**Kick-off: formation-flying satellite and its integration trolley**

We sell inspection and rendezvous services in orbit and build our own craft. Customers now want proof that one satellite can fly itself around another. We need the active satellite of that pair, on the wheeled trolley where it is put together and tested. One set a year.

The first hand-over is in the integration state: tanks empty, one face open for testing, half of the solar array fitted for trials, and mountings ready for the other half.

**Flight**
- It carries a passive companion on top and releases it: 50 kg, 800 mm across, 310 mm high, on three M16 release units on a 340 mm circle.
- Launcher side: 15 inch clamp band, 24 M6 on a 381 mm circle, seats flat within 0.1 mm.
- Launch gives 8.5 g down together with 8.5 g sideways.
- At most 160 kg fuelled, without the companion. At launch it fits a plan 1.2 m square.
- 300 W at 28 V in full sun from the complete array, which may differ from the body by 80 K.
- Once the companion is away, a 90 degree turn within three minutes, with any one attitude actuator lost.
- At least 10 kg of hydrazine for manoeuvres and 5 kg of ADN for a propellant trial, plus nitrogen for fine thrust.

**Ground**
- No single fault may fire a valve or a release.
- Any side opens without cutting a propellant or gas line.
- Equipment bays lie between 0.5 and 1.5 m above the floor.
- It passes a 1.6 m door. It stays upright on a 10 degree slope, also with the companion on. The goods lift takes 270 kg.

**Money and shop**
Made parts and shop labour should stay under 900,000 euros, with bought flight units on top. We are a sheet-metal and machining shop with two fitters. Our lathe swings 300 mm, and we have no autoclave.

# The design

The companion sets the first load case: 50 kg at 8.5 g is 4,170 N down and as much sideways. Its centre lies about 255 mm above my top deck, so the deck also sees 1,060 N m. The second case is the whole stack on the launcher, at 210 kg.

**Where 300 W comes from**

300 W at 28 V is 10.7 A. A triple-junction cell of 80 x 40 gives 2.4 V and 0.5 A. A body face of 750 x 690 holds 8 x 15 cells, or six strings of twenty: 84 W. Body-mounted cells lose, so I need wings.

One flat panel a side, 880 x 1,220, has ten columns of 26 places. Twenty stay bare for the hold-down and the leads, which leaves 240 cells in 12 strings of 19 to 22. That is 6 A a wing, and 336 W from two. A wing in two leaves would be shorter when stowed, but needs a second hinge line and a second latch. The single panel fits the plan, so I keep it.

The wing opens once, so a motor earns nothing. Two torsion springs of 1.8 mm wire give about 0.16 N m/rad each. Wound 210 degrees stowed and 120 at the latch, they give 1.2 and 0.67 N m together. The wing's inertia is about 1.5 kg m², and undamped it would arrive at 80 degrees a second. A bought damper of 2.5 N m s/rad holds it to about 0.29 rad/s at the stop, some 17 degrees a second. The damper arm has a slot, so the damper does not act as a third hinge.

The hinges are 650 mm apart. Over 80 K that length changes by 1.2 mm, so the upper hinge floats 1.5 mm each way. A single cone and cup hold the wing down. Two rubber snubbers, 340 mm above and below, stop it twisting about that point. The lower one needs something to press on at 549 mm above the floor, so the right panel reaches down to 525. On the left a whole panel that deep would shade the GPS antenna under the deck, so there only the bar in the rear edge runs on down to 525, between strips of both skins.

**Carrying the companion down to the launcher**

A solid aluminium deck as stiff as my sandwich would be about 11 mm thick and weigh 16 kg. Two 0.5 mm skins on a 20 mm honeycomb weigh 2.3 kg, so 160 kg settles it. Carbon skins would be lighter still, but without an autoclave we would have to buy them in, and that would eat the budget. I use 5052 sheet, laser-cut with every hole in it. Edge bars are sawn from 6061, inserts are turned, and each panel is bonded in one cure.

A central cylinder is the straightest load path. At 381 mm it would leave 30 mm round a 320 mm tank, with no room for a weld head. I choose four shear walls in a cross, which start 219 mm from the axis and leave the tanks reachable.

A milled frame inside the top deck takes the companion's adapter to those walls. Its worst arm sees 1,060/0.453 + 4,170/4 = 3.4 kN over a span of 132 mm. Held at both ends, that is about 140 MPa at the M8 hole, against 240 MPa yield.

The launcher ring is 446 mm across its flange, too big for our lathe. It is routed from plate on both sides, and its two faces are skimmed last, to 0.05 mm. At the launcher the overturning moment is 9.6 kN m, so the worst of 24 M6 sees 4 x 9,600/(24 x 0.381) = 4.2 kN.

**Turning and pushing**

Four reaction wheels stand tilted 35 degrees from the vertical, so any three still control all axes. Three square-set wheels would be lighter, but one failure ends the mission. The flywheel's rim has 0.00126 kg m², or 0.66 N m s at 5,000 rpm. With one wheel lost, the worst axis keeps 0.57 of that. Against about 22 kg m² with both wings open, this gives one degree a second. At 0.03 N m a wheel the run-up takes 22 s, so 90 degrees takes about 110 s. The motor's catalogue torque is 0.1 N m. Each rotor runs in two 608 bearings, the lower fixed and the upper floating under a wave washer.

Six 1 N hydrazine thrusters and two ADN thrusters all point through the centre of mass. The side pair leans 10 degrees aft, away from the open wings. The 14.5 litre tank holds 11 kg of hydrazine, and the 6 litre tank 5.5 kg of ADN, both with gas room for blowdown. Two nitrogen pods give the fine thrust. Gas pipe of 3 x 0.5 mm stainless at 200 bar sees 20 x 3/(2 x 0.5) = 60 MPa.

**Opening a side with the pipes whole**

Screwed pipe joints at the panels would let a side come off, but each is a leak path. Instead nothing with a pipe stands on a side panel. Thrusters stand on decks and walls. Five look out through lined ports, and three through the open face. The pods stand on pylons, and the gas fill valves hang on a post from the top deck. Every pipe joint can then be an orbital weld. Most boxes and the torque rods ride on the side panels. The boxes unplug, and the rods' leads unplug at the valve drivers. There are 30 D-sub plugs and 36 settings of their coding posts, so none fits another's socket.

A liquid thruster's valve, a latch valve or a release fires only with the arming plug in, its driver's high-side switch closed and its own low-side switch closed. The high side is armed through a separation switch that stays open on the launcher. The nitrogen pods take their commands from the computers. With these barriers only at the latch valve upstream, one computer fault could open a pod's own valve. So the current for the pods' valves also comes through the arming plug and a driver's high-side switch, at the cost of a lead to each pod, and the pod's own switch is the third barrier.

**A trolley with a clear underside**

Four corner columns would stand round the fill valves under the deck. I put one column at the rear and carry the head forward on two arms of 120 x 60 x 4 tube. With 210 kg on top, the column sees 1,050 N m, or 22 MPa. Hollow S235 section, sawn and welded, is cheap for one set and keeps the trolley near 119 kg.

The craft stands on a drum under its launcher ring and on four shimmed posts. A handwheel presses the drum into a vee, so the clamping force stays in the head. The legs splay to 1,364 mm. Dry with the companion on, 287 kg on only two diagonal castors is 144 kg each if they share evenly, and they are rated 150. That is too close on a budgeted mass, with wheels that trail 38 mm: it needs stronger castors. Fuelled as well it could overload them, so then it stands on its levelling feet.

**Putting it together**

The trolley comes first, then the bottom deck with ring, walls and tank stands. Tanks, thrusters and lower pipes go in next, then the wheels and the fitted-out top deck. After the last welds all three fluid systems are proof- and leak-tested, while every bay is open. Side panels follow, then the wing.

**Verdicts**

- Hand-over state: met, with the second wing's mountings ready on the left panel.
- Companion: met on its 340 mm circle. Release is to be tested.
- Launcher interface: met, with 0.05 mm asked of the faces.
- Launch load: frame and ring screws calculated. The M8 ties between ring and walls, the walls and the inserts are still to be calculated; then the whole is to be vibration-tested.
- Launch mass: 145 kg by budget, to be weighed.
- Launch plan: met, 910 x 1,031 mm with both wings and the handling lugs.
- Power: met with two wings, 336 W. The one fitted now gives 168 W.
- 80 K: met at the open wing's hinges, good for 95 K. Stowed, the cone and the fixed lower hinge hold back 0.55 mm in height and 1.4 mm in width between them. Neither has that play, so stowed it is missed: the cone must slide on the wing along the line to the lower hinge and take its bolt with it, and its hold under vibration is to be tested. Its guide and the bolt's preload have still to be worked out; the model that follows has a fixed cone, and cannot be released with it.
- Turn: met by calculation, about 110 s.
- Propellant: met, 11 and 5.5 kg.
- Firing safety: three barriers in series, at the pods' own valves too; to be tested.
- Sides: met for the three panels fitted; no pipe crosses to them. The fourth is still to be designed.
- Bay height: met, 661 to 1,309 mm.
- Door: met with the wing folded, 1,364 mm.
- Slope: met, over 20 degrees with the companion on: the common centre of mass lies about 0.8 m up, and the castors' nearest line some 0.45 m to the side.
- Lift: 237 kg by budget, to be weighed. The companion must go up separately.
- Cost: not costed, so not shown; parts and hours must be priced against the 900,000 euros. Sheet skins, sawn bars and a welded steel trolley serve it.

Some weak spots stay open. Each wing hangs on one release nut; if it sticks, the other wing gives only 168 W, so it needs a second way to let go. The stowed wing reaches 295 mm below the parting plane, which the launcher must allow; its operator has yet to be asked. It also passes about 5 mm from the right thruster's mouth, and its sway at launch must be worked out against that gap. The PET film under the cells must prove itself in sunlight.

design.py (build123d, millimetres) builds the pieces and their assembly, and ends with product, the parts list, where each made piece names the folder of its shop programs. Its other words: bodies: what moves as one, the first standing still; joins: how the copies of a body hold; joints: a tree, each at 0 in the pose drawn; after: joints that move first; stops: copies that meet at the end of a range; followers: pushed along until they touch; springs: their two ends; cables: drawn only; order: each copy with the way it comes from, and how far; show: about six seconds of the product at work; comes_out: pulls right out; bends: pressed aside as the other moves; carries: the load of its use; yearly: how many are made in a year; spec: the ratings, loads, sizes and flows of such a product; drives: what moves each axis; tools: tool points with their payload; tolerances: datums, sizes and fits that matter, by piece. Part 1 of 5:

FILE: design.py
import math
from collections import defaultdict
from contextlib import contextmanager
from itertools import groupby

from build123d import *


# Standard parts
PITCH = {3: 0.5, 4: 0.7, 5: 0.8, 6: 1, 8: 1.25, 10: 1.5, 12: 1.75, 16: 2}  # ISO coarse
CLEAR = {3: 3.4, 4: 4.5, 5: 5.5, 6: 6.6, 8: 9, 12: 13.5, 16: 17.5}  # ISO 273 medium
CAP_HEAD = {3: (5.5, 2.5), 4: (7, 3), 5: (8.5, 4), 6: (10, 5), 8: (13, 6)}  # ISO 4762: head, key
NUT = {6: (10, 5.2), 12: (18, 10.8), 16: (24, 14.8)}  # ISO 4032: across flats, height
THIN_NUT = {5: (8, 2.5, 0.5), 10: (16, 5, 1), 16: (24, 8, 1.5)}  # ISO 4035: across flats, height, fine pitch
WASHER_T = 1.6  # ISO 7089 M6
BEND_RADIUS = 1.5  # of folded sheet, in thicknesses
PRESS, JOURNAL_PRESS = 0.02, 0.004  # interference of dowels and bushes, and of a bearing on its shaft (k5)

# Trolley base
CASTOR_H, CASTOR_D, CASTOR_W, CASTOR_TRAIL = 128, 100, 32, 38
CASTOR_PLATE, CASTOR_HOLES = (100, 85, 3), (80, 60)
CASTOR_IN = 140  # from the levelling foot
JACK_H, JACK_STUD, JACK_D = 35, 165, 80
SHOE_T, SHOE_TIP, SHOE_HEEL = 10, 35, 195
TUBE_W, TUBE_H, TUBE_WALL, TUBE_R = 50, 90, 3, 5
BASE_Z = CASTOR_H + SHOE_T
BASE_HALF, BASE_FRONT, BASE_BACK = 235, -325, 560
SPLAY = 37
FRONT_REACH, REAR_REACH = 575, 500  # root of a leg to its foot
REAR_ROOT_Y, LEG_SHORT = 430, 40
GUSSET_T, GUSSET_EAR, GUSSET_BAY, GUSSET_BACK = 4, 155, 60, 150
COLUMN, COLUMN_WALL = 100, 4
CAP_T, VENT = 4, 8

# Trolley head
ARM_W, ARM_H, ARM_WALL, ARM_Z, ARM_FRONT = 60, 120, 4, 345, -345
HEAD_HALF, HEAD_FRONT, HEAD_LOW, HEAD_TOP = 219, -470, 340, 490
HEAD_T, TABLE_T, NOSE_ANGLE = 4, 6, 70
NOSE_T = 6  # it takes the clamp's thrust
EARTH_SCREWS = [(s * x, y) for x, y in ((90, -430), (200, -250)) for s in (-1, 1)]  # for the earthing straps
DRUM_D, DRUM_T, DRUM_LOW, WELD_GAP = 410, 3, 376, 0.1
DRUM_SEAT_D, DRUM_FLANGE_T, DRUM_TOP_T, DRUM_BORE = 436, 6, 7.5, 350
CLAMP_Z, CLAMP_ROD, CLAMP_BOSS_D, CLAMP_BOSS_L = 385, 320, 30, 25
HANDWHEEL_D, HANDWHEEL_HUB = 110, 20
POST_X, POST_Y, POST_FOOT, POST_TOP, POST_T = 120, 335, 80, 60, 45
POST_BOLTS, POST_SCREWS, POST_SHIM = 50, 17, 2
POST_POCKET, POST_SCREW_OUT, POST_KEY_HOLE = (44, 28, 24, 30), 7, 7  # pocket: width, metal under and over it, depth
JAW_T, JAW_ANGLE, JAW_FRONT, JAW_BACK = 10, 45, 90, 310

# Body: sandwich panels
HALF, DECK_Z, TOP_Z = 375, 640, 1330
SKIN, CORE = 0.5, 20
PANEL = CORE + 2 * SKIN
FLOOR, CEILING = DECK_Z + PANEL, TOP_Z - PANEL
MID_Z = (DECK_Z + TOP_Z) / 2  # centre of mass
TALL_PANEL, TALL_PANEL_Z = 820, 525  # the side that carries the wing
BAR = 15
WALL_R = 219  # inner edge of the shear walls
WALL_WINDOW = (300, 1020, 44, 160)  # radius, height, width, length
DECK_SCREWS, WALL_SCREWS, WALL_END_SCREWS = (-250, -110, 110, 250), (-240, 0, 240), (257, 337)
INSERT_D, INSERT_WAIST, INSERT_RIM, INSERT_THREAD = 14, 10, 3, 14
BOND, POTTING_D, FEED_HOLE = 0.05, 28, 16  # glue line; the plug of filled cells round an insert
SPLICE = 1.2  # room for foaming adhesive between a core and what is let into it
EDGE_BAR, CLOSING_L, CORNER_SHIM, CORNER_SCREWS = 20, 540, 0.5, (-300, -140, -50, 50, 140, 300)
TIE_R, TIE_THREAD = WALL_R + BAR / 2, 24  # M8 into both ends of a wall's inner bar
FRAME_BORE, FRAME_D, FRAME_ARM_W, FRAME_ARM_R = 408, 472, 24, 350
TOP_FRAME_BORE, TOP_FRAME_D, TOP_FRAME_ROOT = 184, 272, 72  # its arms taper from this width
LOCATOR_D, LOCATOR_H, LOCATOR_PLAY = 4, 4.5, 0.02
LINER_D, LINER_WALL, LINER_FLANGE = 79, 1.5, 3

# Launcher ring and companion adapter
RING_H, RING_D, RING_WALL, RING_FLANGE_D = 38, 410, 4, 446
RING_TOP_T, RING_LOW_T, RING_BORE = 8, 10, 360
RING_DECK_CIRCLE, RING_DECK_SCREWS, RING_LUG_R = 428, 24, 12
LAUNCH_CIRCLE, LAUNCH_HOLES, DRUM_BOLTS = 381, 24, 8  # 15 inch launcher interface, M6
BAND_RING_H, BAND_FLANGE, BAND_WAIST, BAND_RING_THREAD = 22, (183, 198, 13), (189, 193), 11.5  # flange: radii, height; waist: radii
LIP_R, LIP_T, LIP_ANGLE, BAND_R, BAND_W, BAND_BOLT_AT = 201, 3, 15, (195, 207), 16, 105
PARTING_Z = DECK_Z - RING_H - BAND_RING_H  # where the spacecraft leaves the launcher
ADAPTER_R, ADAPTER_BOSS, ADAPTER_H, ADAPTER_WALL, ADAPTER_FLOOR = 170, 56, 80, 4, 8
ADAPTER_SCREWS, ADAPTER_SIDE_SCREWS, ADAPTER_WINDOW = (122, 20), (95, 45), 130
SWITCH_AT, SWITCH_R, SWITCH_D, SWITCH_H, SWITCH_EAR = 142.5, 168, 10, 16, 12  # two separation switches, opposite each other

# Wing
WING_W, WING_H, WING_Z = 880, 1220, 285
WING_SKIN, WING_CORE, WING_FILM = 0.4, 15, 0.2
WING_T = WING_CORE + 2 * WING_SKIN + WING_FILM
WING_ANGLE = 35  # short of the latch
WING_STOW = 90 - WING_ANGLE
CELL_W, CELL_H, CELL_T, CELL_CROP, CELL_GAP = 80, 40, 0.4, 6, 4
CELL_COLUMNS, CELL_ROWS, CELL_ROOT, CELL_TOP = 10, 26, 35, 44
BARE = {0: (10,), 1: (4, 10), 2: (10,), 3: (8, 10), 4: (2, 10), 5: (10,), 6: (6, 10),
        7: (8, 12, 13), 8: (5, 6, 8, 12, 13), 9: (10,)}  # column: rows without a cell
TAB_W, TAB_PITCH, TAB_LOOP, BUS_W, BUS_H, BUS_T = 15, 24, 1.5, 76, 6, 0.3
END_DIODES, END_DIODE_H = (0, 1, 3, 4, 6), 15  # the columns that have one at their top
# Twelve strings in two sections, each from its plus end: a run of cells is named by its column and first row
STRING_RUNS = [[(1, 5), (1, 11)], [(1, 0), (0, 11)], [(0, 0), (2, 0)], [(4, 3), (4, 11)], [(6, 0), (3, 11)], [(7, 9), (3, 9), (2, 11)],
               [(4, 0), (6, 7), (5, 11)], [(8, 0), (9, 11)], [(8, 7), (8, 9), (6, 11)], [(3, 0), (7, 14)], [(7, 0), (8, 14)], [(5, 0), (9, 0)]]
WING_FEEDS = [(0, 10), (1, 4), (2, 10), (3, 8), (3, 10), (4, 2), (5, 10), (6, 6), (6, 10), (7, 8), (7, 12.5), (8, 5.5), (8, 12.5), (9, 10),
              (2, -1), (5, -1), (7, -1), (9, -1), (2, CELL_ROWS), (7, CELL_ROWS)]  # column and row of each hole: in bare patches and margins
WING_FEED_D = 10
WING_THREAD = 12
LUG_L, LUG_W, LUG_T, LUG_OUT, LUG_Z = 70, 40, 6, 24, (105, 1125)
LUG_SCREWS, LUG_EYE = (16, 34), 10
HOLD_U, HOLD_V = 703, 604  # hold-down, from the wing's root and lower edge
HOLD_FLANGE_D, HOLD_FLANGE_T, HOLD_SCREWS, HOLD_D, HOLD_CUP_H = 62, 5, 48, 30, 24
HOLD_MOUTH, HOLD_CONE_DEEP, HOLD_RELIEF, HOLD_SPIGOT, HOLD_SLEEVE_L = 24, 5, 0.3, 20, PANEL + 0.5
RELEASE_THREAD, RELEASE_NOSE, RELEASE_L = 14, 10, 34
CARTRIDGE_D, CARTRIDGE_THREAD, CARTRIDGE_FLOOR, BOLT_TRAVEL = 14, 14, 7, 17
KICK_R, KICK_D, KICK_THREAD, KICK_L, KICK_STROKE, KICK_SPARE = 23, 8, 4.5, 22, 4, 0.5  # kick-off plunger in the cup's flange
SNUBBER_D, SNUBBER_BORE, SNUBBER_FLOOR, SNUBBER_OFF = 20, 10, 6, 340  # on the wing's back, so far above and below the hold-down
SNUBBER_PAD, SNUBBER_PRESS = 8, 2  # its rubber, and what rubber and wing give as the hold-down is bolted

# Wing hinge
HINGE_X, HINGE_Y, HINGE_Z = 430, -380, (590, 1240)
SECOND_HINGE_Z, SECOND_LEAD_Z, SECOND_DAMPER_Z = (700, 1240), 990, 1100  # the second wing's places on the left panel
HINGE_FLOAT = 1.5  # each way at the upper hinge: 95 K between wing and body
WING_ROOT, WING_BACK = 40, 2  # from the hinge axis
FORK_OFF = HINGE_X - HALF - PANEL
FORK_T, FORK_L, FORK_H, FORK_SCREWS = 7, 84, 72, ((46, 72), 24)
LUG_R, LUG_REACH, FORK_GAP, FORK_LOW, FORK_HIGH = 14, 34, 22.2, 23, 30.5
KNUCKLE, CAM_R, STOP_W, STOP_L = 20, 25, 12, 33
LEAF_T, LEAF_H, LEAF_START, LEAF_RIB, LEAF_END, LEAF_SCREWS = 7, 64, 35, 100, 125, ((62, 112), 22)
PIN_D, BUSH_D, BUSH_L, BUSH_FLANGE = 8, 10, 7.5, 15
ARBOR_D, ARBOR_L, CLIP_GROOVE = 12.5, 30, 6
LATCH_R, LATCH_AT, LATCH_HOLE, SENSOR_R, SENSOR_AT, SENSOR_GAP = 19, 135, 6.6, 12, 210, 0.8
LATCH_D, LATCH_THREAD, LATCH_PIN, LATCH_TRAVEL = 12, 17, 6, 9  # index plunger M12 x 1.5
LATCH_TIP, LATCH_TAPER, LATCH_SEAT = 4.5, 6, 3.6  # its cone: tip, length, and how deep it wedges
LATCH_DROP = KNUCKLE / 2 - (FORK_HIGH - LATCH_THREAD - LATCH_TRAVEL)
COIL_WIRE, COIL_R, COIL_TURNS, COIL_PITCH, COIL_Z = 1.8, 8, 12, 2, -50
COIL_LEGS, COIL_PRELOAD, DOWEL_D, DOWEL_L = (27, 33), 155, 4, 40
DOWEL_OFF = COIL_R + COIL_WIRE / 2 + DOWEL_D / 2
FORK_DOWEL, LEAF_DOWEL, FORK_DOWEL_Z = 21, 27, -15
DAMPER_Z, DAMPER_D, DAMPER_L, DAMPER_CIRCLE = 750, 36, 38, 26  # on the hinge axis
DAMPER_SHAFT, DAMPER_FLATS, DAMPER_OUT = 10, 6, 26
DAMPER_T, DAMPER_FOOT, DAMPER_W, DAMPER_RIM = 4, 40, 90, 22  # its bracket
DAMPER_ARM_Z, DAMPER_ARM_H, DAMPER_ARM_T, DAMPER_ARM_SCREWS = 12, 12, 5, (70, 100)

# Reaction wheel
WHEEL_D, WHEEL_BORE, WHEEL_FLOOR, WHEEL_RIM_H = 136, 120, 4, 24
WHEEL_CIRCLE, WHEEL_PAD, WHEEL_PAD_W, WHEEL_PORT_Z = 128, 72, 24, 11
TOWER_D, TOWER_H, TOWER_CIRCLE, LEAD_HOLE, LEAD_Z = 54, 38, 47, 5, 31
BEARING_D, BEARING_BORE, BEARING_W, BEARING_RING = 22, 8, 7, 12.5  # 608
STATOR_D, STATOR_BORE, STATOR_L, STATOR_Z, WINDING_H = 40, 25.5, 8, 17, 3.6
ROTOR_D, ROTOR_BORE, ROTOR_L = 24.7, 17, 12
TOP_BEARING_Z, WAVE_H, CARRIER_H = 36, 1.2, 47
CIRCLIP_GROOVE, CIRCLIP_SLOT = 23, 1.1  # DIN 472
FLY_D, FLY_BORE, FLY_LOW, FLY_HIGH, FLY_HUB_Z, FLY_HUB_H = 110, 94, 19.5, 43, 49, 10
FLY_SPOKES, FLY_SPOKE_W, FLY_HOLES = 6, 10, 24
KEY, KEY_L, KEY_SEAT, SHAFT_THREAD = 2, 8, 1.2, 8  # DIN 6885
SLIDE, LEAD_IN = 0.02, 0.6  # play of a sliding seat; chamfer at a bore's mouth
COVER_D, COVER_T, COVER_FLANGE, COVER_SPIGOT, COVER_EAVE, COVER_H = 118, 1.7, 3, 6, 54, 71
TOP_JOURNAL_PLAY = 0.008  # g5: the upper bearing slides on, and the nut clamps it
SEAL_CORD, SEAL_BORE = 1.5, 117.6
DRIVER_D, DRIVER_BORE, DRIVER_Z, DRIVER_CIRCLE, BOARD_T = 114, 58, 10, 87, 1.6
SUPPLY_PADS, MOTOR_PADS, HALL_PLUG = 47, -35.5, (-21, -33)  # where the wires meet the board
SADDLE_T, SADDLE_W, SADDLE_FOOT, SADDLE_SLOPE, SADDLE_SEAT, WHEEL_TILT = 3, 112, 32, 138, 74, 35
SADDLE_OUT, SADDLE_IN, SADDLE_SCREWS = 295, 128, 60

# Tanks and truss
ADN_D, ADN_Z, ADN_FLANGE_D, ADN_CIRCLE, ADN_PORT_Z = 228, 790, 260, 244, 671
TANK_FLANGE_T, STANDOFF_AT, STANDOFF_T, STANDOFF_BAR = 5, (45, 165, 285), 12, 22
STANDOFF_FEET, STANDOFF_HEAD, STANDOFF_END = 70, 12, 9  # its screws each side of the middle, and the metal beyond them
TANK_D, TANK_H, TANK_Z, TANK_PORT_Z, SKIRT_D, SKIRT_FLANGE_T = 320, 264, 1100, 1245, 184, 10
GAS_D, GAS_AT, GAS_BOSS, GAS_STUB = 195, (268, 160, 930), 110, 35
SHELF_T, SHELF_W, SHELF_LEG = 8, 60, 84
TRUSS_AT = 225  # azimuth of the first foot
FOOT_PIN, FOOT_PAD_T, FOOT_SCREWS = (262, 22, 32), 8, ((296, 0), (250, 40), (250, -40))
STRUT_RUN, STRUT_YAW = 200, 15  # a strut rises as much as it runs
STRUT_L = STRUT_RUN * math.sqrt(2)
STRUT_D, STRUT_WALL, TONGUE_T, TONGUE_L, TONGUE_TIP, SPIGOT_L, STRUT_COLLAR = 20, 1.5, 8, 38, 10, 20, 4
TRUSS_Z, TRUSS_T, TRUSS_D, TRUSS_BORE, TRUSS_CIRCLE, NODE_H = 915, 12, 216, 144, 198, 34

# Thrusters, valves and pipes
PIPE_D, PIPE_WALL, PIPE_R = 6, 0.8, 16
PIPE_BORE = PIPE_D - 2 * PIPE_WALL
GAS_PIPE_D, GAS_PIPE_WALL, GAS_PIPE_R, GAS_FITTING = 3, 0.5, 10, 15
GAS_BORE = GAS_PIPE_D - 2 * GAS_PIPE_WALL
CLIP_H, GAS_CLIP_H, CLIP_BARB = 30, 14, 0.4
CLIPPED_R = WALL_R - CLIP_H  # where a pipe passes a wall's inner edge
THRUSTER_IN, THRUSTER_OUT, THRUSTER_D, CHAMBER_D, THRUSTER_CIRCLE = 85, 95, 22, 20, 34
THRUST_AT = 260  # azimuth of the front pair
DECK_THRUST, SIDE_THRUST, ADN_THRUST = (36, 420), (10, 338), (31, 513)  # slope, flange from the centre of mass
ADN_AT = 231
BRACKET_W, BRACKET_T, BRACKET_BASE, BRACKET_BASE_T, BRACKET_TOP, BRACKET_SCREWS = 48, 8, 48, 5, 24, 30
GUARD_D, GUARD_L, GUARD_Z, GUARD_DEEP, GUARD_PLAY = 60, 70, 50, 50, 0.2
GUARD_RING, GUARD_GROOVE = (19.5, 2), (23.5, 2.65, 8)  # O-ring: bore, cord; groove: diameter, width, from the mouth
FITTING, FILTER_L, VALVE_L, VALVE_AXIS = 20, 55, 65, 30
MANIFOLD_Z, MANIFOLD_R, ADN_LINE_Y, ADN_CROSS_X, RISER_X, RISER_Z = CEILING - CLIP_H, 140, -165, -70, -275, 1100
FILL_VALVES = {"Hydrazine": (-285, -PANEL / 2 - CLIP_H, 11.1), "ADN": (-140, -275, 14.3)}  # x, y, coupling: 7/16-20 and 9/16-18 UNF
FILL_FLANGE, FILL_STUB, FILL_NOSE = 56, 35, 36  # the stub stands so far over the floor, the nose under the deck
TRANSITION_D, TRANSITION_L = 6, 10  # the friction-welded joint at the root of a stainless gas stub
POD_D, POD_L, POD_AT, POD_INLET, POD_BOSS = 44, 117, (-328, -350, 915), (7, 45), 10  # inlet: off the axis, length
POD_FOOT, POD_W, POD_T, POD_BASE, POD_PORT = 50, 38, 5, 22, 54  # its pylon, and its port in the back panel
SERVICE_X, SERVICE_H, SERVICE_TIP, SERVICE_Y, SERVICE_Z, SERVICE_T = (137, 256, 365), 56, 18, -352, 1220, 5  # x: tip, end of the taper, right end
SERVICE_POST_X, SERVICE_POST_W, SERVICE_POST_DEEP = 283, 15, 60
GAS_VALVES = {"Gas service valve": (256, 8), "Hydrazine helium valve": (226, 10), "ADN helium valve": (196, 12)}  # x, its own coupling thread
GAS_VALVE_UP, ARM_PLUG, ARM_THREAD = 10, 322, 16
RELIEF_THREAD, RELIEF_Z = 10, 14  # M10 x 1, in the regulator's block

# Avionics stacks
TRAY_L, TRAY_W, TRAY_H, TRAY_WALL, TRAY_FLOOR, TRAY_BOSS_H = 200, 150, 22, 3, 2.5, 7
TRAY_BOLTS, CARD_SCREWS, CARD_L, CARD_W, LID_T = (186, 136), (140, 112), 160, 142, 2
SOCKET_PITCH, SOCKET_W, SOCKET_H, PLUG_L, PLUG_ENTRY = 46, 39, 12.5, 32, 24  # D-sub, shell size A
SOCKETS = {"A": -SOCKET_PITCH, "B": 0, "C": SOCKET_PITCH}
SOCKET_PEGS, SOCKET_PEG_Y = 33.3, TRAY_W / 2 - 11.32
SCREW_LOCKS, CODE_D, CODE_L, CODE_HEX, CODE_SHANK, CODE_PLAY = ((-16.6, 0), (16.6, 0)), 4, 5, 3, 2.5, 0.2  # half-round coding posts
CAMERA_T, CAMERA_DROP, CAMERA_W, CAMERA_SCREWS = 6, 154, 60, 40
CAMERA_FOOT, CAMERA_RIB, CAMERA_ARM = 60, 4, CAMERA_DROP + 30
SUN_T, SUN_FOOT, SUN_W, SUN_DROP, SUN_AT = 5, 50, 70, 40, (290, -372)
SIDE_SUN_AT, SIDE_SUN_LEAD = (335, 215), 255  # one each side on the top deck, and the x of its lead's bush
EAR_T, EAR = 3, 8  # feet of the bought boxes
BOXES = {"Battery": (200, 140, 80), "Ranging terminal": (200, 150, 100), "S-band transceiver": (150, 100, 45),
         "GPS receiver": (110, 80, 35), "UHF radio": (100, 70, 30), "Camera processor": (120, 100, 45),
         "Video unit": (110, 80, 35), "Inertial unit": (80, 80, 70)}
ROD_L, ROD_D, ROD_FEET = 300, 18, 200

# Equipment layout: on a side, the place along it and the height; on a deck, x and y
STACKS = {"Valve driver": ("left", -165, 1010), "Computer": ("left", 200, 1225), "Power": ("right", 200, 1160)}
BOXED = [("GPS receiver", "left", -228, 780, 1), ("GPS receiver", "left", -88, 780, 1), ("S-band transceiver", "left", 230, 1030, -1),
         ("S-band transceiver", "left", 120, 830, 1), ("Camera processor", "right", -235, 1000, 1), ("UHF radio", "right", 275, 900, 1),
         ("Video unit", "right", -170, 820, 1), ("Battery", "back", 190, 940, 1), ("Ranging terminal", "back", -180, 930, 1)]  # last: sockets up or down
TORQUE_RODS = [("back", -190, 1270, 1), ("right", 190, 1275, 1), ("right", -120, 1130, 0)]  # last: lying or upright
INERTIAL_AT = (-300, 90)
# Azimuth and port of each baffled camera: the far range camera aft with the ranging antennas, a star camera aft, a star camera 45 degrees off the Sun
CAMERAS = [(-90, 235, 90, 88), (-200, 225, 120, 116), (85, -235, 315, 0)]
CLOSE_CAMERA = (1080, 48)  # height and port of the close range camera that looks aft
WALL_UNITS = [("Small camera", 1128), ("Small camera", 1020), ("Gas regulator", 890)]
OUTSIDE = {"top": [("S-band antenna", -185, -305), ("UHF antenna", -42, -345), ("Sun sensor", 173, -344), ("Magnetometer", 322, -345),
                   ("Magnetometer", -322, -90), ("GPS antenna", 270, 120)],
           "bottom": [("S-band antenna", 290, -170), ("GPS antenna", -300, -125), ("Sun sensor", -290, 185), ("Umbilical socket", 56, -300)],
           "back": [("Ranging antenna", -305, 1040), ("Ranging antenna", -70, 790), ("Ranging antenna", 190, 1140), ("Sun sensor", 200, 830)]}
BAG_Z, POD_BAG_Z, ANTENNA_BAG_Z, THRUSTER_BAG_Z = 44, 52, 26, 62  # the bags' necks, along their units
DIODES_AT = (117, 760)  # on the wing's back
LEAD_HOLES_Y, LEAD_HOLES_Z = -340, (700, 940)  # in the right panel: sensor, wing
SUN_LEAD_AT = (200, -215)  # in the bottom deck

UP, DOWN = (0, 0, 1), (0, 0, -1)
FROM_BASE = (Align.CENTER, Align.CENTER, Align.MIN)
CUT = Mode.SUBTRACT


def cos(a):
    return math.cos(math.radians(a))


def sin(a):
    return math.sin(math.radians(a))


def tan(a):
    return math.tan(math.radians(a))


def polar(r, a, z=0):
    return Vector(r * cos(a), r * sin(a), z)


def circle_of(d, count, start=0):
    return [(d / 2 * cos(start + k * 360 / count), d / 2 * sin(start + k * 360 / count)) for k in range(count)]


def corners(l, w):
    return [(sx * l / 2, sy * w / 2) for sx in (-1, 1) for sy in (-1, 1)]


def at(origin, z=UP, x=None):
    """A place with its z, and if given its x, along these directions."""
    return Location(Plane(origin=origin, x_dir=x, z_dir=z))


def point(place, *xyz):
    return (place * Pos(*xyz)).position


def heading(place, *xyz):
    return point(place, *xyz) - place.position


# Features that many pieces share

def rod(d, z0, z1, mode=Mode.ADD):
    with Locations((0, 0, z0)):
        Cylinder(d / 2, z1 - z0, align=FROM_BASE, mode=mode)


def slab(l, w, z0, z1, x=0, y=0, mode=Mode.ADD):
    with Locations((x, y, z0)):
        Box(l, w, z1 - z0, align=FROM_BASE, mode=mode)


def tapped(d, depth, drilled=0):
    """A thread from z = 0 downward, with the tap drill's hole under it."""
    rod(d, -depth, 0, CUT)
    if drilled:
        rod(round(d - PITCH[d], 1), -drilled, 0, CUT)


def half_section(*points):
    """Radius and height of a round piece, to be revolved about z."""
    with BuildSketch(Plane.XZ) as sketch:
        Polygon(*points, align=None)
    return sketch.sketch


def nearest(shapes, x, y):
    return min(shapes, key=lambda v: math.hypot(v.X - x, v.Y - y))


def fold_section(path, t):
    """Side view of a folded strip: path is its underside, and the inner radius goes with the thickness."""
    ways = [(Vector(*b) - Vector(*a)).normalized() for a, b in zip(path, path[1:])]
    normals = [Vector(-w.Y, w.X) for w in ways]
    mitres = [normals[0], *((a + b) / (1 + a.dot(b)) for a, b in zip(normals, normals[1:])), normals[-1]]
    upper = [(p[0] + t * m.X, p[1] + t * m.Y) for p, m in zip(path, mitres)]
    with BuildSketch(Plane.XZ) as sketch:
        Polygon(*path, *upper[::-1], align=None)
        for k in range(1, len(path) - 1):
            rises = ways[k - 1].cross(ways[k]).Z > 0
            fillet(nearest(sketch.vertices(), *path[k]), (BEND_RADIUS + rises) * t)
            fillet(nearest(sketch.vertices(), *upper[k]), (BEND_RADIUS + (not rises)) * t)
    return sketch.sketch


# Standard parts

def make_cap_screw(d, length):
    head, key = CAP_HEAD[d]
    with BuildPart() as screw:
        lead = min(0.12 * d, 0.6)
        revolve(half_section((0, -length), (d / 2 - lead, -length), (d / 2, lead - length), (d / 2, 0), (head / 2, 0),
                             (head / 2, 0.9 * d), (0.45 * head, d), (0, d)), Axis.Z)
        with BuildSketch(Plane.XY.offset(d)):
            RegularPolygon(key / 2, 6, major_radius=False)
        extrude(amount=-0.55 * d, mode=CUT)
    return screw.part


def make_nut(d, series=NUT):
    flats, high, *_ = series[d]
    with BuildPart() as nut:
        with BuildSketch():
            RegularPolygon(flats / 2, 6, major_radius=False)
            Circle(d / 2, mode=CUT)
        extrude(amount=high)
    return nut.part


def make_washer():
    with BuildPart() as washer:
        rod(12, 0, WASHER_T)
        rod(6.4, 0, WASHER_T, CUT)
    return washer.part


def make_dome_nut():
    with BuildPart() as nut:
        with BuildSketch():
            RegularPolygon(NUT[12][0] / 2, 6, major_radius=False)
        extrude(amount=9.6)
        rod(17, 9.6, 15.5)
        with Locations((0, 0, 15.5)):
            Sphere(8.5, arc_size1=0, align=FROM_BASE)
        rod(12, 0, 14.4, CUT)
    return nut.part


def make_clamp_rod():
    with BuildPart() as clamp:
        rod(12, -CLAMP_ROD, 0)
        chamfer(clamp.edges().group_by(Axis.Z)[0], 0.6)
    return clamp.part


def make_handwheel():
    rim = HANDWHEEL_D / 2 - 7
    with BuildPart() as wheel:
        rod(28, 0, HANDWHEEL_HUB)
        with Locations((0, 0, HANDWHEEL_HUB / 2)):
            Torus(rim, 7)
            with PolarLocations(rim / 2, 3, 90):
                Box(rim, 9, 5)
        rod(12, 0, HANDWHEEL_HUB, CUT)
    return wheel.part


def make_castor_plate():
    l, w, t = CASTOR_PLATE
    with BuildPart() as plate:
        with BuildSketch():
            RectangleRounded(l, w, 7.5)
            with Locations(*corners(*CASTOR_HOLES)):
                Circle(CLEAR[8] / 2, mode=CUT)
        extrude(amount=-t)
        # upper race and king pin
        revolve(half_section((0, -t), (23, -t), (29, -7.5), (6, -7.5), (6, -15.7), (9, -15.7), (6, -18.7), (0, -18.7)), Axis.Z)
    return plate.part


def make_castor_fork():
    crown, axle = -13, CASTOR_D / 2 - CASTOR_H
    with BuildPart() as fork:
        with BuildSketch(Plane.XZ):
            Polygon((32, crown), (-32, crown), (-CASTOR_TRAIL - 13, axle), (-CASTOR_TRAIL - 5, axle - 13),
                    (-CASTOR_TRAIL + 9, axle - 11), (32, crown - 10), align=None)
        extrude(amount=24.5, both=True)
        slab(200, 44, -CASTOR_H, crown - 2.5, mode=CUT)
        revolve(half_section((0, crown), (32, crown), (29, crown + 5), (0, crown + 5)), Axis.Z)  # lower race
        rod(12.2, -20, 0, CUT)
        with Locations(at((-CASTOR_TRAIL, 0, axle), (0, 1, 0))):  # axle bolt
            rod(10, -31, 31)
            rod(17, 24.5, 31)
            rod(17, -31, -24.5)
    return fork.part


CASTOR_AXLE = at((-CASTOR_TRAIL, 0, CASTOR_D / 2 - CASTOR_H), (0, 1, 0))


def make_castor_wheel():
    r, w = CASTOR_D / 2, CASTOR_W / 2
    side = [(5.1, 21.8), (11, 21.8), (11, 7), (33, 7), (36, w), (r - 4, w), (r, w - 4)]
    with BuildPart() as wheel:
        revolve(CASTOR_AXLE * half_section(*side, *[(x, -z) for x, z in side[::-1]]), Axis(CASTOR_AXLE.position, (0, 1, 0)))
    return wheel.part


def make_levelling_foot():
    with BuildPart() as foot:
        revolve(half_section((0, -JACK_H), (JACK_D / 2, -JACK_H), (JACK_D / 2, 6 - JACK_H), (18, -19), (15, -14), (7, -14), (7, -9),
                             (8, 0), (8, JACK_STUD - 1), (7, JACK_STUD), (0, JACK_STUD)), Axis.Z)
        with BuildSketch():
            RegularPolygon(NUT[16][0] / 2, 6, major_radius=False)
        extrude(amount=-9)
    return foot.part


def make_dowel():
    with BuildPart() as dowel:
        rod(DOWEL_D, 0, DOWEL_L)
        chamfer(dowel.edges().filter_by(GeomType.CIRCLE), 0.4)
    return dowel.part


def make_e_clip():
    with BuildPart() as clip:
        rod(12, 0, 0.7)
        rod(CLIP_GROOVE, 0, 0.7, CUT)
        slab(8, 5.3, 0, 0.7, x=4, mode=CUT)
    return clip.part


def make_bush():
    with BuildPart() as bush:
        revolve(half_section((PIN_D / 2, 1 - BUSH_L), (BUSH_D / 2 - 0.2, 1 - BUSH_L), (BUSH_D / 2, 1.6 - BUSH_L), (BUSH_D / 2, 0),
                             (BUSH_FLANGE / 2, 0), (BUSH_FLANGE / 2, 1), (PIN_D / 2 + 0.5, 1), (PIN_D / 2, 0.5)), Axis.Z)
    return bush.part


# Trolley

def box_tube(w, h, wall, length, start=0):
    """Rectangular hollow section along x."""
    with BuildPart() as tube:
        with BuildSketch(Plane.YZ.offset(start)):
            RectangleRounded(w, h, TUBE_R)
            RectangleRounded(w - 2 * wall, h - 2 * wall, TUBE_R - wall, mode=CUT)
        extrude(amount=length - start)
    return tube.part


def leg(reach):
    with BuildPart() as tube:
        add(box_tube(TUBE_W, TUBE_H, TUBE_WALL, reach - LEG_SHORT, -TUBE_W))
        split(bisect_by=Plane(origin=(0, 0, 0), z_dir=polar(1, -SPLAY)))
    return tube.part


CROSS_L = 2 * (BASE_HALF - TUBE_W)
COLUMN_Y = BASE_BACK - COLUMN / 2
NOSE_SIDE = (ARM_FRONT - HEAD_FRONT) / sin(NOSE_ANGLE)
NOSE_HALF = HEAD_HALF - NOSE_SIDE * cos(NOSE_ANGLE)
NOSE_PATH = [(-HEAD_HALF, ARM_FRONT - HEAD_FRONT), (-NOSE_HALF, 0), (NOSE_HALF, 0), (HEAD_HALF, ARM_FRONT - HEAD_FRONT)]
SKIRT_H = HEAD_TOP - TABLE_T - HEAD_LOW
CHEEK_L = BASE_BACK - COLUMN - ARM_FRONT - HEAD_T / tan(NOSE_ANGLE)  # up to the nose's slanted end
DRUM_H = PARTING_Z - BAND_RING_H - DRUM_TOP_T - DRUM_LOW
POST_H = DECK_Z - HEAD_TOP - POST_SHIM
POSTS = corners(2 * POST_X, 2 * POST_Y)


def make_front_leg():
    return leg(FRONT_REACH)


def make_rear_leg():
    return leg(REAR_REACH)


def make_base_rail():
    return box_tube(TUBE_W, TUBE_H, TUBE_WALL, BASE_BACK - BASE_FRONT)


def make_front_crossbar():
    return box_tube(TUBE_W, TUBE_H, TUBE_WALL, CROSS_L)


def make_rear_crossbar():
    return box_tube(COLUMN, TUBE_H, COLUMN_WALL, CROSS_L)


def make_column():
    return box_tube(COLUMN, COLUMN, COLUMN_WALL, ARM_Z - BASE_Z - TUBE_H)


def make_head_beam():
    return box_tube(COLUMN, ARM_H, ARM_WALL, 2 * HEAD_HALF)


def make_head_arm():
    return box_tube(ARM_W, ARM_H, ARM_WALL, BASE_BACK - ARM_FRONT)


def end_cap(w, h, vents):
    with BuildPart() as cap:
        with BuildSketch():
            RectangleRounded(w, h, TUBE_R)
            with Locations(*vents):
                Circle(VENT / 2, mode=CUT)
        extrude(amount=CAP_T)
    return cap.part


def make_leg_cap():
    return end_cap(TUBE_W, TUBE_H, [(0, 0)])


def make_arm_cap():
    return end_cap(ARM_W, ARM_H, [(0, k * ARM_H / 4) for k in (-1, 0, 1)])


def make_leg_shoe():
    """Carries a castor and a levelling foot under the end of a leg."""
    with BuildPart() as shoe:
        with BuildSketch():
            with Locations(((SHOE_TIP - SHOE_HEEL) / 2, 0)):
                RectangleRounded(SHOE_TIP + SHOE_HEEL, CASTOR_PLATE[1], 15)
            Circle(CLEAR[16] / 2, mode=CUT)
            with Locations(*[(x - CASTOR_IN, y) for x, y in corners(*CASTOR_HOLES)]):
                Circle(8 / 2, mode=CUT)
        extrude(amount=SHOE_T)
    return shoe.part


def make_base_gusset():
    edge, flare = BASE_HALF - 10, GUSSET_EAR * tan(SPLAY)
    outer, inner = (edge + flare, BASE_FRONT - GUSSET_EAR), (edge + flare - 40, BASE_FRONT - GUSSET_EAR)
    with BuildPart() as gusset:
        with BuildSketch():
            with BuildLine():
                Polyline(inner, outer, (edge, BASE_FRONT), (edge, GUSSET_BACK), (-edge, GUSSET_BACK), (-edge, BASE_FRONT),
                         (-outer[0], outer[1]), (-inner[0], inner[1]))
                ThreePointArc((-inner[0], inner[1]), (0, BASE_FRONT - GUSSET_BAY), inner)
            make_face()
        extrude(amount=GUSSET_T, dir=UP)
    return gusset.part


def make_head_nose():
    with BuildPart() as nose:
        extrude(fold_section(NOSE_PATH, NOSE_T), amount=SKIRT_H / 2, both=True)
        with Locations((0, HEAD_LOW + SKIRT_H / 2 - CLAMP_Z)):
            rod(14, 0, NOSE_T, CUT)
    return nose.part


def make_head_cheek():
    with BuildPart() as cheek:
        slab(CHEEK_L, SKIRT_H, 0, HEAD_T)
    return cheek.part


def make_head_table():
    with BuildPart() as table:
        with BuildSketch():
            Polygon(*[(x, y + HEAD_FRONT) for x, y in NOSE_PATH], (HEAD_HALF, BASE_BACK - COLUMN), (-HEAD_HALF, BASE_BACK - COLUMN), align=None)
            Circle(DRUM_D / 2 + 1, mode=CUT)
            with Locations(*[(x + s * POST_BOLTS / 2, y) for x, y in POSTS for s in (-1, 1)]):
                Circle(CLEAR[8] / 2, mode=CUT)
            with Locations(*EARTH_SCREWS):
                Circle(8 / 2, mode=CUT)
        extrude(amount=TABLE_T)
    return table.part


def make_clamp_jaw():
    """A vee behind the drum, level with the rod: the clamp's force goes round through the head, and none into the spacecraft."""
    half, root = HEAD_HALF - HEAD_T, DRUM_D / 2 / cos(JAW_ANGLE)
    mouth = (root - JAW_FRONT) / tan(JAW_ANGLE)
    with BuildPart() as jaw:
        with BuildSketch() as outline:
            Polygon((-half, JAW_FRONT), (-mouth, JAW_FRONT), (0, root), (mouth, JAW_FRONT), (half, JAW_FRONT), (half, JAW_BACK), (-half, JAW_BACK), align=None)
            fillet(nearest(outline.vertices(), 0, root), DRUM_D / 4)
        extrude(amount=JAW_T)
    return jaw.part


def make_clamp_boss():
    with BuildPart() as boss:
        rod(CLAMP_BOSS_D, 0, CLAMP_BOSS_L)
        chamfer(boss.edges().group_by(Axis.Z)[-1], 1)
        rod(12, 0, CLAMP_BOSS_L, CUT)
    return boss.part


def make_drum_shell():
    with BuildPart() as shell:
        rod(DRUM_D, 0, DRUM_H)
        rod(DRUM_D - 2 * DRUM_T, 0, DRUM_H, CUT)
    return shell.part


def make_drum_seat():
    """The rolled shell is opened out against its bore before the seam is welded."""
    with BuildPart() as seat:
        rod(DRUM_SEAT_D, 0, DRUM_FLANGE_T)
        rod(DRUM_D + 2 * WELD_GAP, 0, DRUM_FLANGE_T, CUT)
    return seat.part


def make_drum_flange():
    """Stiffens the shell where the clamp bears."""
    with BuildPart() as flange:
        rod(DRUM_D, 0, DRUM_FLANGE_T)
        rod(DRUM_BORE, 0, DRUM_FLANGE_T, CUT)
    return flange.part


def make_drum_top():
    """Carries the separation system, on a face that is ground after welding and left bare of paint."""
    with BuildPart() as top:
        with BuildSketch():
            Circle(DRUM_D / 2)
            Circle(DRUM_BORE / 2, mode=CUT)
            with Locations(*circle_of(LAUNCH_CIRCLE, DRUM_BOLTS)):
                Circle(CLEAR[6] / 2, mode=CUT)
        extrude(amount=DRUM_TOP_T)
    return top.part


POST_HOLES = [(s * POST_SCREWS / 2, POST_SCREW_OUT) for s in (-1, 1)]


def make_post():
    """Lies on its back: y is up, the pocket is toward +z. The deck's screws go up from the pocket, over key holes in the foot."""
    wide, under, over, deep = POST_POCKET
    with BuildPart() as post:
        with BuildSketch() as outline:
            Polygon((-POST_FOOT / 2, 0), (POST_FOOT / 2, 0), (POST_FOOT / 2, 25), (POST_TOP / 2, 60), (POST_TOP / 2, POST_H),
                    (-POST_TOP / 2, POST_H), (-POST_TOP / 2, 60), (-POST_FOOT / 2, 25), align=None)
            fillet(outline.vertices().filter_by_position(Axis.Y, 1, POST_H - 1), 20)
        extrude(amount=POST_T / 2, both=True)
        with BuildSketch(Plane.XY.offset(POST_T / 2)):
            with Locations((0, (POST_H + under - over) / 2)):
                RectangleRounded(wide, POST_H - under - over, 9)
        extrude(amount=-deep, mode=CUT)
        with Locations(*[at((s * POST_BOLTS / 2, 0, 0), (0, -1, 0)) for s in (-1, 1)]):
            tapped(8, 16, 20)
        with Locations(*[at((x, 0, z), (0, 1, 0)) for x, z in POST_HOLES]):
            rod(POST_KEY_HOLE, 0, under, CUT)
            rod(CLEAR[5], POST_H - over, POST_H, CUT)
    return post.part


def make_post_shim():
    """Its thickness is picked at assembly, so that posts and drum share the load."""
    with BuildPart() as shim:
        with BuildSketch():
            RectangleRounded(POST_FOOT, POST_T, 3)
            with Locations((-POST_BOLTS / 2, 0), (POST_BOLTS / 2, 0)):
                Circle(CLEAR[8] / 2, mode=CUT)
        extrude(amount=POST_SHIM)
    return shim.part


# Sandwich panels: two skins bonded to a honeycomb core, with edge bars and potted inserts

class Sandwich:
    """A panel's outline in its own x and y, and the holes that what is mounted on it asks for."""

    def __init__(self, name, place, x, y, bars=(0, 0, 0, 0), core=CORE, skin=SKIN):
        self.name, self.place, self.x, self.y, self.bars, self.core, self.skin = name, place, x, y, bars, core, skin
        self.holes, self.slots, self.potted, self.steps = [], [], [], []  # holes: x, y, diameter in the skins, diameter in the core
        self.members = []  # outlines of the solid members that take the core's place
        self.tabs = []  # strips where the skins run on past the outline: x, y, width, length

    def local(self, spot):
        return point(self.place.inverse(), *spot)

    def pierce(self, spot, d, core_d=None):
        p = self.local(spot)
        self.holes.append((round(p.X, 2), round(p.Y, 2), d, core_d or d))

    def layer(self, thick, is_core=False, holes=None):
        left, right, low, high = self.bars if is_core else (0, 0, 0, 0)
        x0, x1, y0, y1 = self.x[0] + left, self.x[1] - right, self.y[0] + low, self.y[1] - high
        by_size = defaultdict(list)
        for x, y, d, core_d in self.holes if holes is None else holes:
            by_size[core_d if is_core else d].append((x, y))
        with BuildPart() as layer:
            with BuildSketch():
                with Locations(((x0 + x1) / 2, (y0 + y1) / 2)):
                    Rectangle(x1 - x0, y1 - y0)
                for x, y, w, l in [] if is_core else self.tabs:
                    with Locations((x, y)):
                        Rectangle(w, l)
                for d, spots in by_size.items():
                    with Locations(*spots):
                        Circle(d / 2, mode=CUT)
                for x, y, w, l in self.slots:
                    with Locations((x, y)):
                        SlotOverall(l, w, rotation=90, mode=CUT)
                for outline in self.members if is_core else []:
                    add(outline, mode=CUT)
            extrude(amount=thick)
        return layer.part


def upright(azimuth, origin):
    """A panel with x along the azimuth and y up."""
    return at(origin, polar(1, azimuth - 90), polar(1, azimuth))


SQUARE, ALL_BARS = (-HALF, HALF), (BAR,) * 4
INNER_H, OUTER_H = CEILING - FLOOR, TOP_Z - DECK_Z
BOTTOM_DECK = Sandwich("Bottom deck", at((0, 0, DECK_Z)), SQUARE, SQUARE, ALL_BARS)
TOP_DECK = Sandwich("Top deck", at((0, 0, CEILING)), SQUARE, SQUARE, ALL_BARS)
WALLS = {a: Sandwich(f"{name} wall", upright(a, polar(PANEL / 2, a + 90, MID_Z)), (WALL_R, HALF), (-INNER_H / 2, INNER_H / 2), ALL_BARS)
         for name, a in (("Right", 0), ("Back", 90), ("Left", 180), ("Front", 270))}
WALLS[270].slots.append((WALL_WINDOW[0], WALL_WINDOW[1] - MID_Z, *WALL_WINDOW[2:]))
SIDE_Y = (-OUTER_H / 2, OUTER_H / 2)
RIGHT_PANEL = Sandwich("Right panel", upright(90, (HALF, 0, MID_Z)), (-HALF, HALF + PANEL),
                       (TALL_PANEL_Z - MID_Z, TALL_PANEL_Z + TALL_PANEL - MID_Z), (BAR, EDGE_BAR, 0, 0))
LEFT_PANEL = Sandwich("Left panel", upright(270, (-HALF, 0, MID_Z)), (-HALF - PANEL, HALF), SIDE_Y, (EDGE_BAR, BAR, 0, 0))
# The skins follow the rear bar down to the seat of the second wing's lower snubber
LEFT_PANEL.tabs.append((EDGE_BAR / 2 - HALF - PANEL, (TALL_PANEL_Z + TOP_Z) / 2 - MID_Z, EDGE_BAR, TOP_Z - TALL_PANEL_Z))
BACK_PANEL = Sandwich("Back panel", upright(180, (0, HALF, MID_Z)), (CORNER_SHIM - HALF, HALF - CORNER_SHIM), SIDE_Y, (BAR, BAR, 0, 0))
WING = Sandwich("Wing", upright(WING_ANGLE, Vector(HINGE_X, HINGE_Y, WING_Z) + polar(WING_ROOT, WING_ANGLE) + polar(WING_BACK, WING_ANGLE - 90)),
                (0, WING_W), (0, WING_H), core=WING_CORE, skin=WING_SKIN)
WING_THROUGH = []  # the holes that reach the cell face
RING_HOLES, WALL_TIES = circle_of(RING_DECK_CIRCLE, RING_DECK_SCREWS, 180 / RING_DECK_SCREWS), circle_of(2 * TIE_R, 4)
WALL_ENDS = [spot for r in WALL_END_SCREWS for spot in circle_of(2 * r, 4)]


def frame_outline(gap=0):
    with BuildSketch() as outline:
        Circle(FRAME_D / 2 + gap)
        with PolarLocations(0, 2, 0, 180):
            SlotOverall(2 * (FRAME_ARM_R + gap), FRAME_ARM_W + 2 * gap)
        fillet([v for v in outline.vertices() if abs(math.hypot(v.X, v.Y) - FRAME_D / 2 - gap) < 0.01], 20 - gap)
        Circle(FRAME_BORE / 2 - gap, mode=CUT)
    return outline.sketch


def top_frame_outline(gap=0):
    ring, root, arm = TOP_FRAME_D / 2 + gap, TOP_FRAME_ROOT / 2 + gap, FRAME_ARM_W / 2 + gap
    with BuildSketch() as outline:
        Circle(ring)
        with PolarLocations(0, 2, 0, 180):
            SlotOverall(2 * (FRAME_ARM_R + gap), 2 * arm)
        with PolarLocations(0, 4):
            Polygon((TOP_FRAME_BORE / 2, -root), (WALL_END_SCREWS[0], -arm), (WALL_END_SCREWS[0], arm), (TOP_FRAME_BORE / 2, root), align=None)
        fillet([v for v in outline.vertices() if min(abs(math.hypot(v.X, v.Y) - r) for r in (ring, math.hypot(WALL_END_SCREWS[0], arm))) < 0.01], 20 - gap)
        Circle(TOP_FRAME_BORE / 2 - gap, mode=CUT)
    return outline.sketch


def closing_outline():
    with BuildSketch() as outline:
        with Locations(*[(0, s * (OUTER_H - EDGE_BAR) / 2) for s in (-1, 1)]):
            Rectangle(CLOSING_L + 2 * SPLICE, EDGE_BAR)
    return outline.sketch


BOTTOM_DECK.members.append(frame_outline(SPLICE))
TOP_DECK.members.append(top_frame_outline(SPLICE))
for closed in (LEFT_PANEL, BACK_PANEL):
    closed.members.append(closing_outline())


def make_deck_frame():
    """Bonded in the bottom deck: the launcher ring is screwed to it, and its arms lie under the shear walls."""
    with BuildPart() as frame:
        extrude(frame_outline(), amount=CORE)
        for d, holes in ((6, RING_HOLES), (CLEAR[8], WALL_TIES), (CLEAR[5], WALL_ENDS)):
            with Locations(*holes):
                rod(d, 0, CORE, CUT)
    return frame.part


def make_top_deck_frame():
    """Bonded in the top deck: the companion's adapter is screwed to its ring, and its arms take the launch loads to the shear walls."""
    with BuildPart() as frame:
        extrude(top_frame_outline(), amount=CORE)
        for d, holes in ((6, ADAPTER_HOLES), (CLEAR[8], WALL_TIES), (CLEAR[5], WALL_ENDS), (FEED_HOLE, ADAPTER_SEATS[:1])):
            with Locations(*holes):
                rod(d, 0, CORE, CUT)
    return frame.part


def make_bottom_deck_skin():
    return BOTTOM_DECK.layer(SKIN)


def make_top_deck_skin():
    return TOP_DECK.layer(SKIN)


def make_front_wall_skin():
    return WALLS[270].layer(SKIN)


def make_right_wall_skin():
    return WALLS[0].layer(SKIN)


def make_back_wall_skin():
    return WALLS[90].layer(SKIN)


def make_left_wall_skin():
    return WALLS[180].layer(SKIN)


def make_right_panel_skin():
    return RIGHT_PANEL.layer(SKIN)


def make_left_panel_skin():
    return LEFT_PANEL.layer(SKIN)


def make_back_panel_skin():
    return BACK_PANEL.layer(SKIN)


def make_wing_back_skin():
    return WING.layer(WING_SKIN)


def make_wing_front_skin():
    return WING.layer(WING_SKIN, holes=WING_THROUGH)


def make_wing_film():
    return WING.layer(WING_FILM, holes=WING_THROUGH)


def make_core(panel):
    return panel.layer(panel.core, is_core=True)


END_BAR = (HALF - WALL_R) / 2 - BAR
EDGE_BARS = {"Deck bar": (-HALF, HALF - BAR, DECK_SCREWS), "Wall bar": (-INNER_H / 2, INNER_H / 2, WALL_SCREWS),
             "Wall end bar": (-END_BAR, END_BAR, [r - (WALL_R + HALF) / 2 for r in WALL_END_SCREWS]),
             "Left panel bar": (-OUTER_H / 2, OUTER_H / 2, (*WALL_SCREWS, -120, 120)),
             "Right panel bar": (-TALL_PANEL / 2, TALL_PANEL / 2, (*WALL_SCREWS, -120, 120)),
             "Back panel bar": (-OUTER_H / 2, OUTER_H / 2, CORNER_SCREWS)}  # from, to, threads
DRILLED_BARS = {"Closing bar": (-CLOSING_L / 2, CLOSING_L / 2, DECK_SCREWS), "Left corner bar": (-OUTER_H / 2, MID_Z - TALL_PANEL_Z, CORNER_SCREWS),
                "Right corner bar": (*RIGHT_PANEL.y, CORNER_SCREWS)}  # from, to, holes through the panel


def edge_bar(name):
    """Along x; its outer face is y = 0."""
    start, end, threads = EDGE_BARS[name]
    with BuildPart() as bar:
        slab(end - start, BAR, 0, CORE, (start + end) / 2, BAR / 2)
        with Locations(*[at((x, 0, CORE / 2), (0, -1, 0)) for x in threads]):
            tapped(5, BAR)
    return bar.part

def make_deck_bar():
    return edge_bar("Deck bar")


def make_wall_bar():
    return edge_bar("Wall bar")


def make_wall_end_bar():
    return edge_bar("Wall end bar")


def make_left_panel_bar():
    return edge_bar("Left panel bar")


def make_right_panel_bar():
    return edge_bar("Right panel bar")


def make_back_panel_bar():
    return edge_bar("Back panel bar")


def make_inner_wall_bar():
    """Takes the launch loads from the ring's bolt up into both skins of its wall."""
    with BuildPart() as bar:
        slab(INNER_H, BAR, 0, CORE, y=BAR / 2)
        with Locations(*[at((s * INNER_H / 2, BAR / 2, CORE / 2), (s, 0, 0)) for s in (-1, 1)]):
            tapped(8, TIE_THREAD, TIE_THREAD + 4)
    return bar.part


def drilled_bar(name):
    """Along x; its outer face is y = 0. It closes an edge where screws pass through the panel."""
    start, end, holes = DRILLED_BARS[name]
    with BuildPart() as bar:
        slab(end - start, EDGE_BAR, 0, CORE, (start + end) / 2, EDGE_BAR / 2)
        with Locations(*[(x, PANEL / 2) for x in holes]):
            rod(CLEAR[5], 0, CORE, CUT)
    return bar.part


def make_closing_bar():
    return drilled_bar("Closing bar")


def make_left_corner_bar():
    return drilled_bar("Left corner bar")


def make_right_corner_bar():
    return drilled_bar("Right corner bar")


def make_corner_shim():
    """Its thickness is picked at assembly; the back panel goes in with that much play."""
    with BuildPart() as shim:
        with BuildSketch():
            Rectangle(OUTER_H, PANEL)
            with Locations(*[(x, 0) for x in CORNER_SCREWS]):
                Circle(CLEAR[5] / 2, mode=CUT)
        extrude(amount=CORNER_SHIM)
    return shim.part


def spool_section(length):
    r, waist = INSERT_D / 2, INSERT_WAIST / 2
    return half_section((0, 0), (r, 0), (r, -INSERT_RIM), (waist, -INSERT_RIM), (waist, INSERT_RIM - length), (r, INSERT_RIM - length), (r, -length), (0, -length))


def spool(length, d, thread=0):
    """Its upper face is z = 0; the waist keys it in the potting."""
    with BuildPart() as insert:
        revolve(spool_section(length), Axis.Z)
        if thread:
            tapped(d, thread, length)
        else:
            rod(CLEAR[d], -length, 0, CUT)
    return insert.part


def make_locating_insert():
    """Its pin stands through the skin and sets the aim of a bracket; both of a pair are potted from that bracket."""
    with BuildPart() as insert:
        revolve(spool_section(CORE), Axis.Z)
        rod(LOCATOR_D - LOCATOR_PLAY, 0, SKIN + LOCATOR_H)
        chamfer(insert.edges().group_by(Axis.Z)[-1], 0.5)
    return insert.part


def make_port_liner():
    """Polished: it closes the honeycomb round a thruster, turns its glow back, and spreads the rest into both skins."""
    r, bore = LINER_D / 2 - BOND, LINER_D / 2 - LINER_WALL
    with BuildPart() as liner:
        revolve(half_section((bore, -PANEL), (r - 0.4, -PANEL), (r, 0.4 - PANEL), (r, 0), (r + LINER_FLANGE, 0), (r + LINER_FLANGE, LINER_WALL), (bore, LINER_WALL)), Axis.Z)
    return liner.part


def make_insert_m4():
    return spool(CORE, 4, INSERT_THREAD - 3)


def make_insert_m5():
    return spool(CORE, 5, INSERT_THREAD)


def make_insert_m6():
    return spool(CORE, 6, INSERT_THREAD)


def make_panel_sleeve():
    return spool(CORE, 5)


def make_wing_insert():
    return spool(WING_CORE, 5, WING_THREAD)


LAUNCH_BOLTS, SWITCH_HOLES = circle_of(LAUNCH_CIRCLE, LAUNCH_HOLES), circle_of(2 * SWITCH_R, 2, SWITCH_AT)


def make_launcher_ring():
    r, inner, flange = RING_D / 2, RING_D / 2 - RING_WALL, RING_H - RING_TOP_T
    with BuildPart() as ring:
        revolve(half_section((RING_BORE / 2, 0), (r, 0), (r, RING_H), (inner, RING_H), (inner, RING_LOW_T), (RING_BORE / 2, RING_LOW_T)), Axis.Z)
        with BuildSketch(Plane.XY.offset(flange)) as top:
            Circle(RING_FLANGE_D / 2)
            with Locations(*WALL_TIES):  # a lug under each shear wall
                Circle(RING_LUG_R)
            fillet([v for v in top.vertices() if abs(math.hypot(v.X, v.Y) - RING_FLANGE_D / 2) < 0.01], 10)
            Circle(inner, mode=CUT)
        extrude(amount=RING_TOP_T)
        with Locations(*LAUNCH_BOLTS):
            rod(CLEAR[6], 0, RING_LOW_T, CUT)
        for d, holes in ((6, RING_HOLES), (8, WALL_TIES)):
            with Locations(*holes):
                rod(CLEAR[d], flange, RING_H, CUT)
    return ring.part


def lip_at(r):
    return r, LIP_T + (LIP_R - r) * tan(LIP_ANGLE)


def make_band_ring(switches):
    """One half of the separation system, from the parting plane up. Its two ears hold the switches, or press their plungers."""
    (bore, rim, high), (inner, outer) = BAND_FLANGE, BAND_WAIST
    with BuildPart() as ring:
        revolve(half_section((inner, 0), (LIP_R, 0), lip_at(LIP_R), lip_at(outer), (outer, BAND_RING_H - high), (rim, BAND_RING_H - high),
                             (rim, BAND_RING_H), (bore, BAND_RING_H), (bore, BAND_RING_H - high), (inner, BAND_RING_H - high)), Axis.Z)
        with BuildSketch():
            with PolarLocations((SWITCH_R + inner) / 2 - 4, 2, SWITCH_AT):
                RectangleRounded(inner - SWITCH_R + 14, 2 * SWITCH_D, 2)
        extrude(amount=SWITCH_EAR)
        for x, y in switches:
            with Locations((x, y, SWITCH_EAR)):
                tapped(SWITCH_D, SWITCH_EAR)
        with Locations(*[(x, y, BAND_RING_H) for x, y in LAUNCH_BOLTS]):
            tapped(6, BAND_RING_THREAD)
    return ring.part


def make_clamp_band():
    """Its vee draws the two lips together; it stays on the launcher's side when its bolt, toward +x, is let go."""
    (inner, outer), w = BAND_R, BAND_W / 2
    side = [lip_at(LIP_R + 1), lip_at(inner), (inner, w), (outer, w)]
    with BuildPart() as band:
        revolve(half_section(*side, *[(r, -z) for r, z in side[::-1]]), Axis.Z)
        slab(12, 34, -w, w, outer + 4)
        slab(40, 6, -w, w, outer, mode=CUT)
        with Locations(at((outer + 5, 0, 0), (0, 1, 0))):
            rod(6, -21, 21)
    return band.part


def make_separation_switch():
    """Its plunger is drawn pressed in, flush with the parting plane, where its contact is open."""
    with BuildPart() as switch:
        rod(SWITCH_D, -SWITCH_EAR, 0)
        chamfer(switch.edges().group_by(Axis.Z)[0], 2)
        with BuildSketch():
            RegularPolygon(6, 6, major_radius=False)
        extrude(amount=6)
        rod(11, 6, SWITCH_H)
    return switch.part


ADAPTER_SEATS = circle_of(2 * ADAPTER_R, 3, 90)
ADAPTER_HOLES = [tuple(polar(out, a + turn) + polar(s * across, a + turn + 90))[:2]
                 for turn, (out, across) in ((0, ADAPTER_SCREWS), (60, ADAPTER_SIDE_SCREWS)) for a in (90, 210, 330) for s in (-1, 1)]


def make_companion_adapter():
    with BuildPart() as adapter:
        with BuildSketch() as outline:
            RegularPolygon(ADAPTER_R + ADAPTER_BOSS, 3, rotation=90)
            fillet(outline.vertices(), ADAPTER_BOSS / 2)
        extrude(amount=ADAPTER_H)
        with BuildSketch(Plane.XY.offset(ADAPTER_FLOOR)) as pocket:
            RegularPolygon(ADAPTER_R + ADAPTER_BOSS - 2 * ADAPTER_WALL, 3, rotation=90)
            RegularPolygon(2 * ADAPTER_R - ADAPTER_BOSS, 3, rotation=270, mode=Mode.INTERSECT)
            fillet(pocket.vertices(), 12)
        extrude(amount=ADAPTER_H, mode=CUT)
        rod(ADAPTER_WINDOW, 0, ADAPTER_FLOOR, CUT)
        with Locations(*ADAPTER_HOLES):
            rod(CLEAR[6], 0, ADAPTER_FLOOR, CUT)
        with Locations(*[(x, y, ADAPTER_H) for x, y in ADAPTER_SEATS]):
            tapped(16, 24, ADAPTER_H)
    return adapter.part


def make_separation_nut():
    """Seat cone with its push-off plunger, on a threaded nose."""
    with BuildPart() as nut:
        revolve(half_section((0, -20), (7, -20), (8, -19), (8, 0), (22, 0), (22, 10), (14, 18), (4, 18), (4, 24), (0, 24)), Axis.Z)
    return nut.part


# Wing

def make_cell_string(count):
    """Hangs down from y = 0."""
    w, crop = CELL_W / 2, CELL_CROP
    with BuildPart() as cells:
        with BuildSketch():
            with Locations(*[(0, -k * (CELL_H + CELL_GAP)) for k in range(count)]):
                Polygon((-w, 0), (-w, crop - CELL_H), (crop - w, -CELL_H), (w - crop, -CELL_H), (w, crop - CELL_H), (w, 0), align=None)
        extrude(amount=CELL_T)
    return cells.part


def make_string_tabs(count):
    """Each tab arches over its gap, and bends there as the skin grows against the cells."""
    half, loop = CELL_GAP / 2, CELL_GAP / 4
    with BuildPart() as tabs:
        with BuildSketch(*[Plane.YZ.offset(c * TAB_PITCH) for c in (-1, 0, 1)]):
            with Locations(*[(half - (k + 1) * (CELL_H + CELL_GAP), 0) for k in range(count)]):
                Polygon((-half, 0), (-loop, 0), (0, TAB_LOOP - 2 * BUS_T), (loop, 0), (half, 0), (half, BUS_T), (0, TAB_LOOP), (-half, BUS_T), align=None)
        extrude(amount=TAB_W / 2, both=True)
    return tabs.part


def make_end_diode():
    with BuildPart() as diode:
        slab(CELL_W, END_DIODE_H, 0, CELL_T, y=END_DIODE_H / 2)
    return diode.part
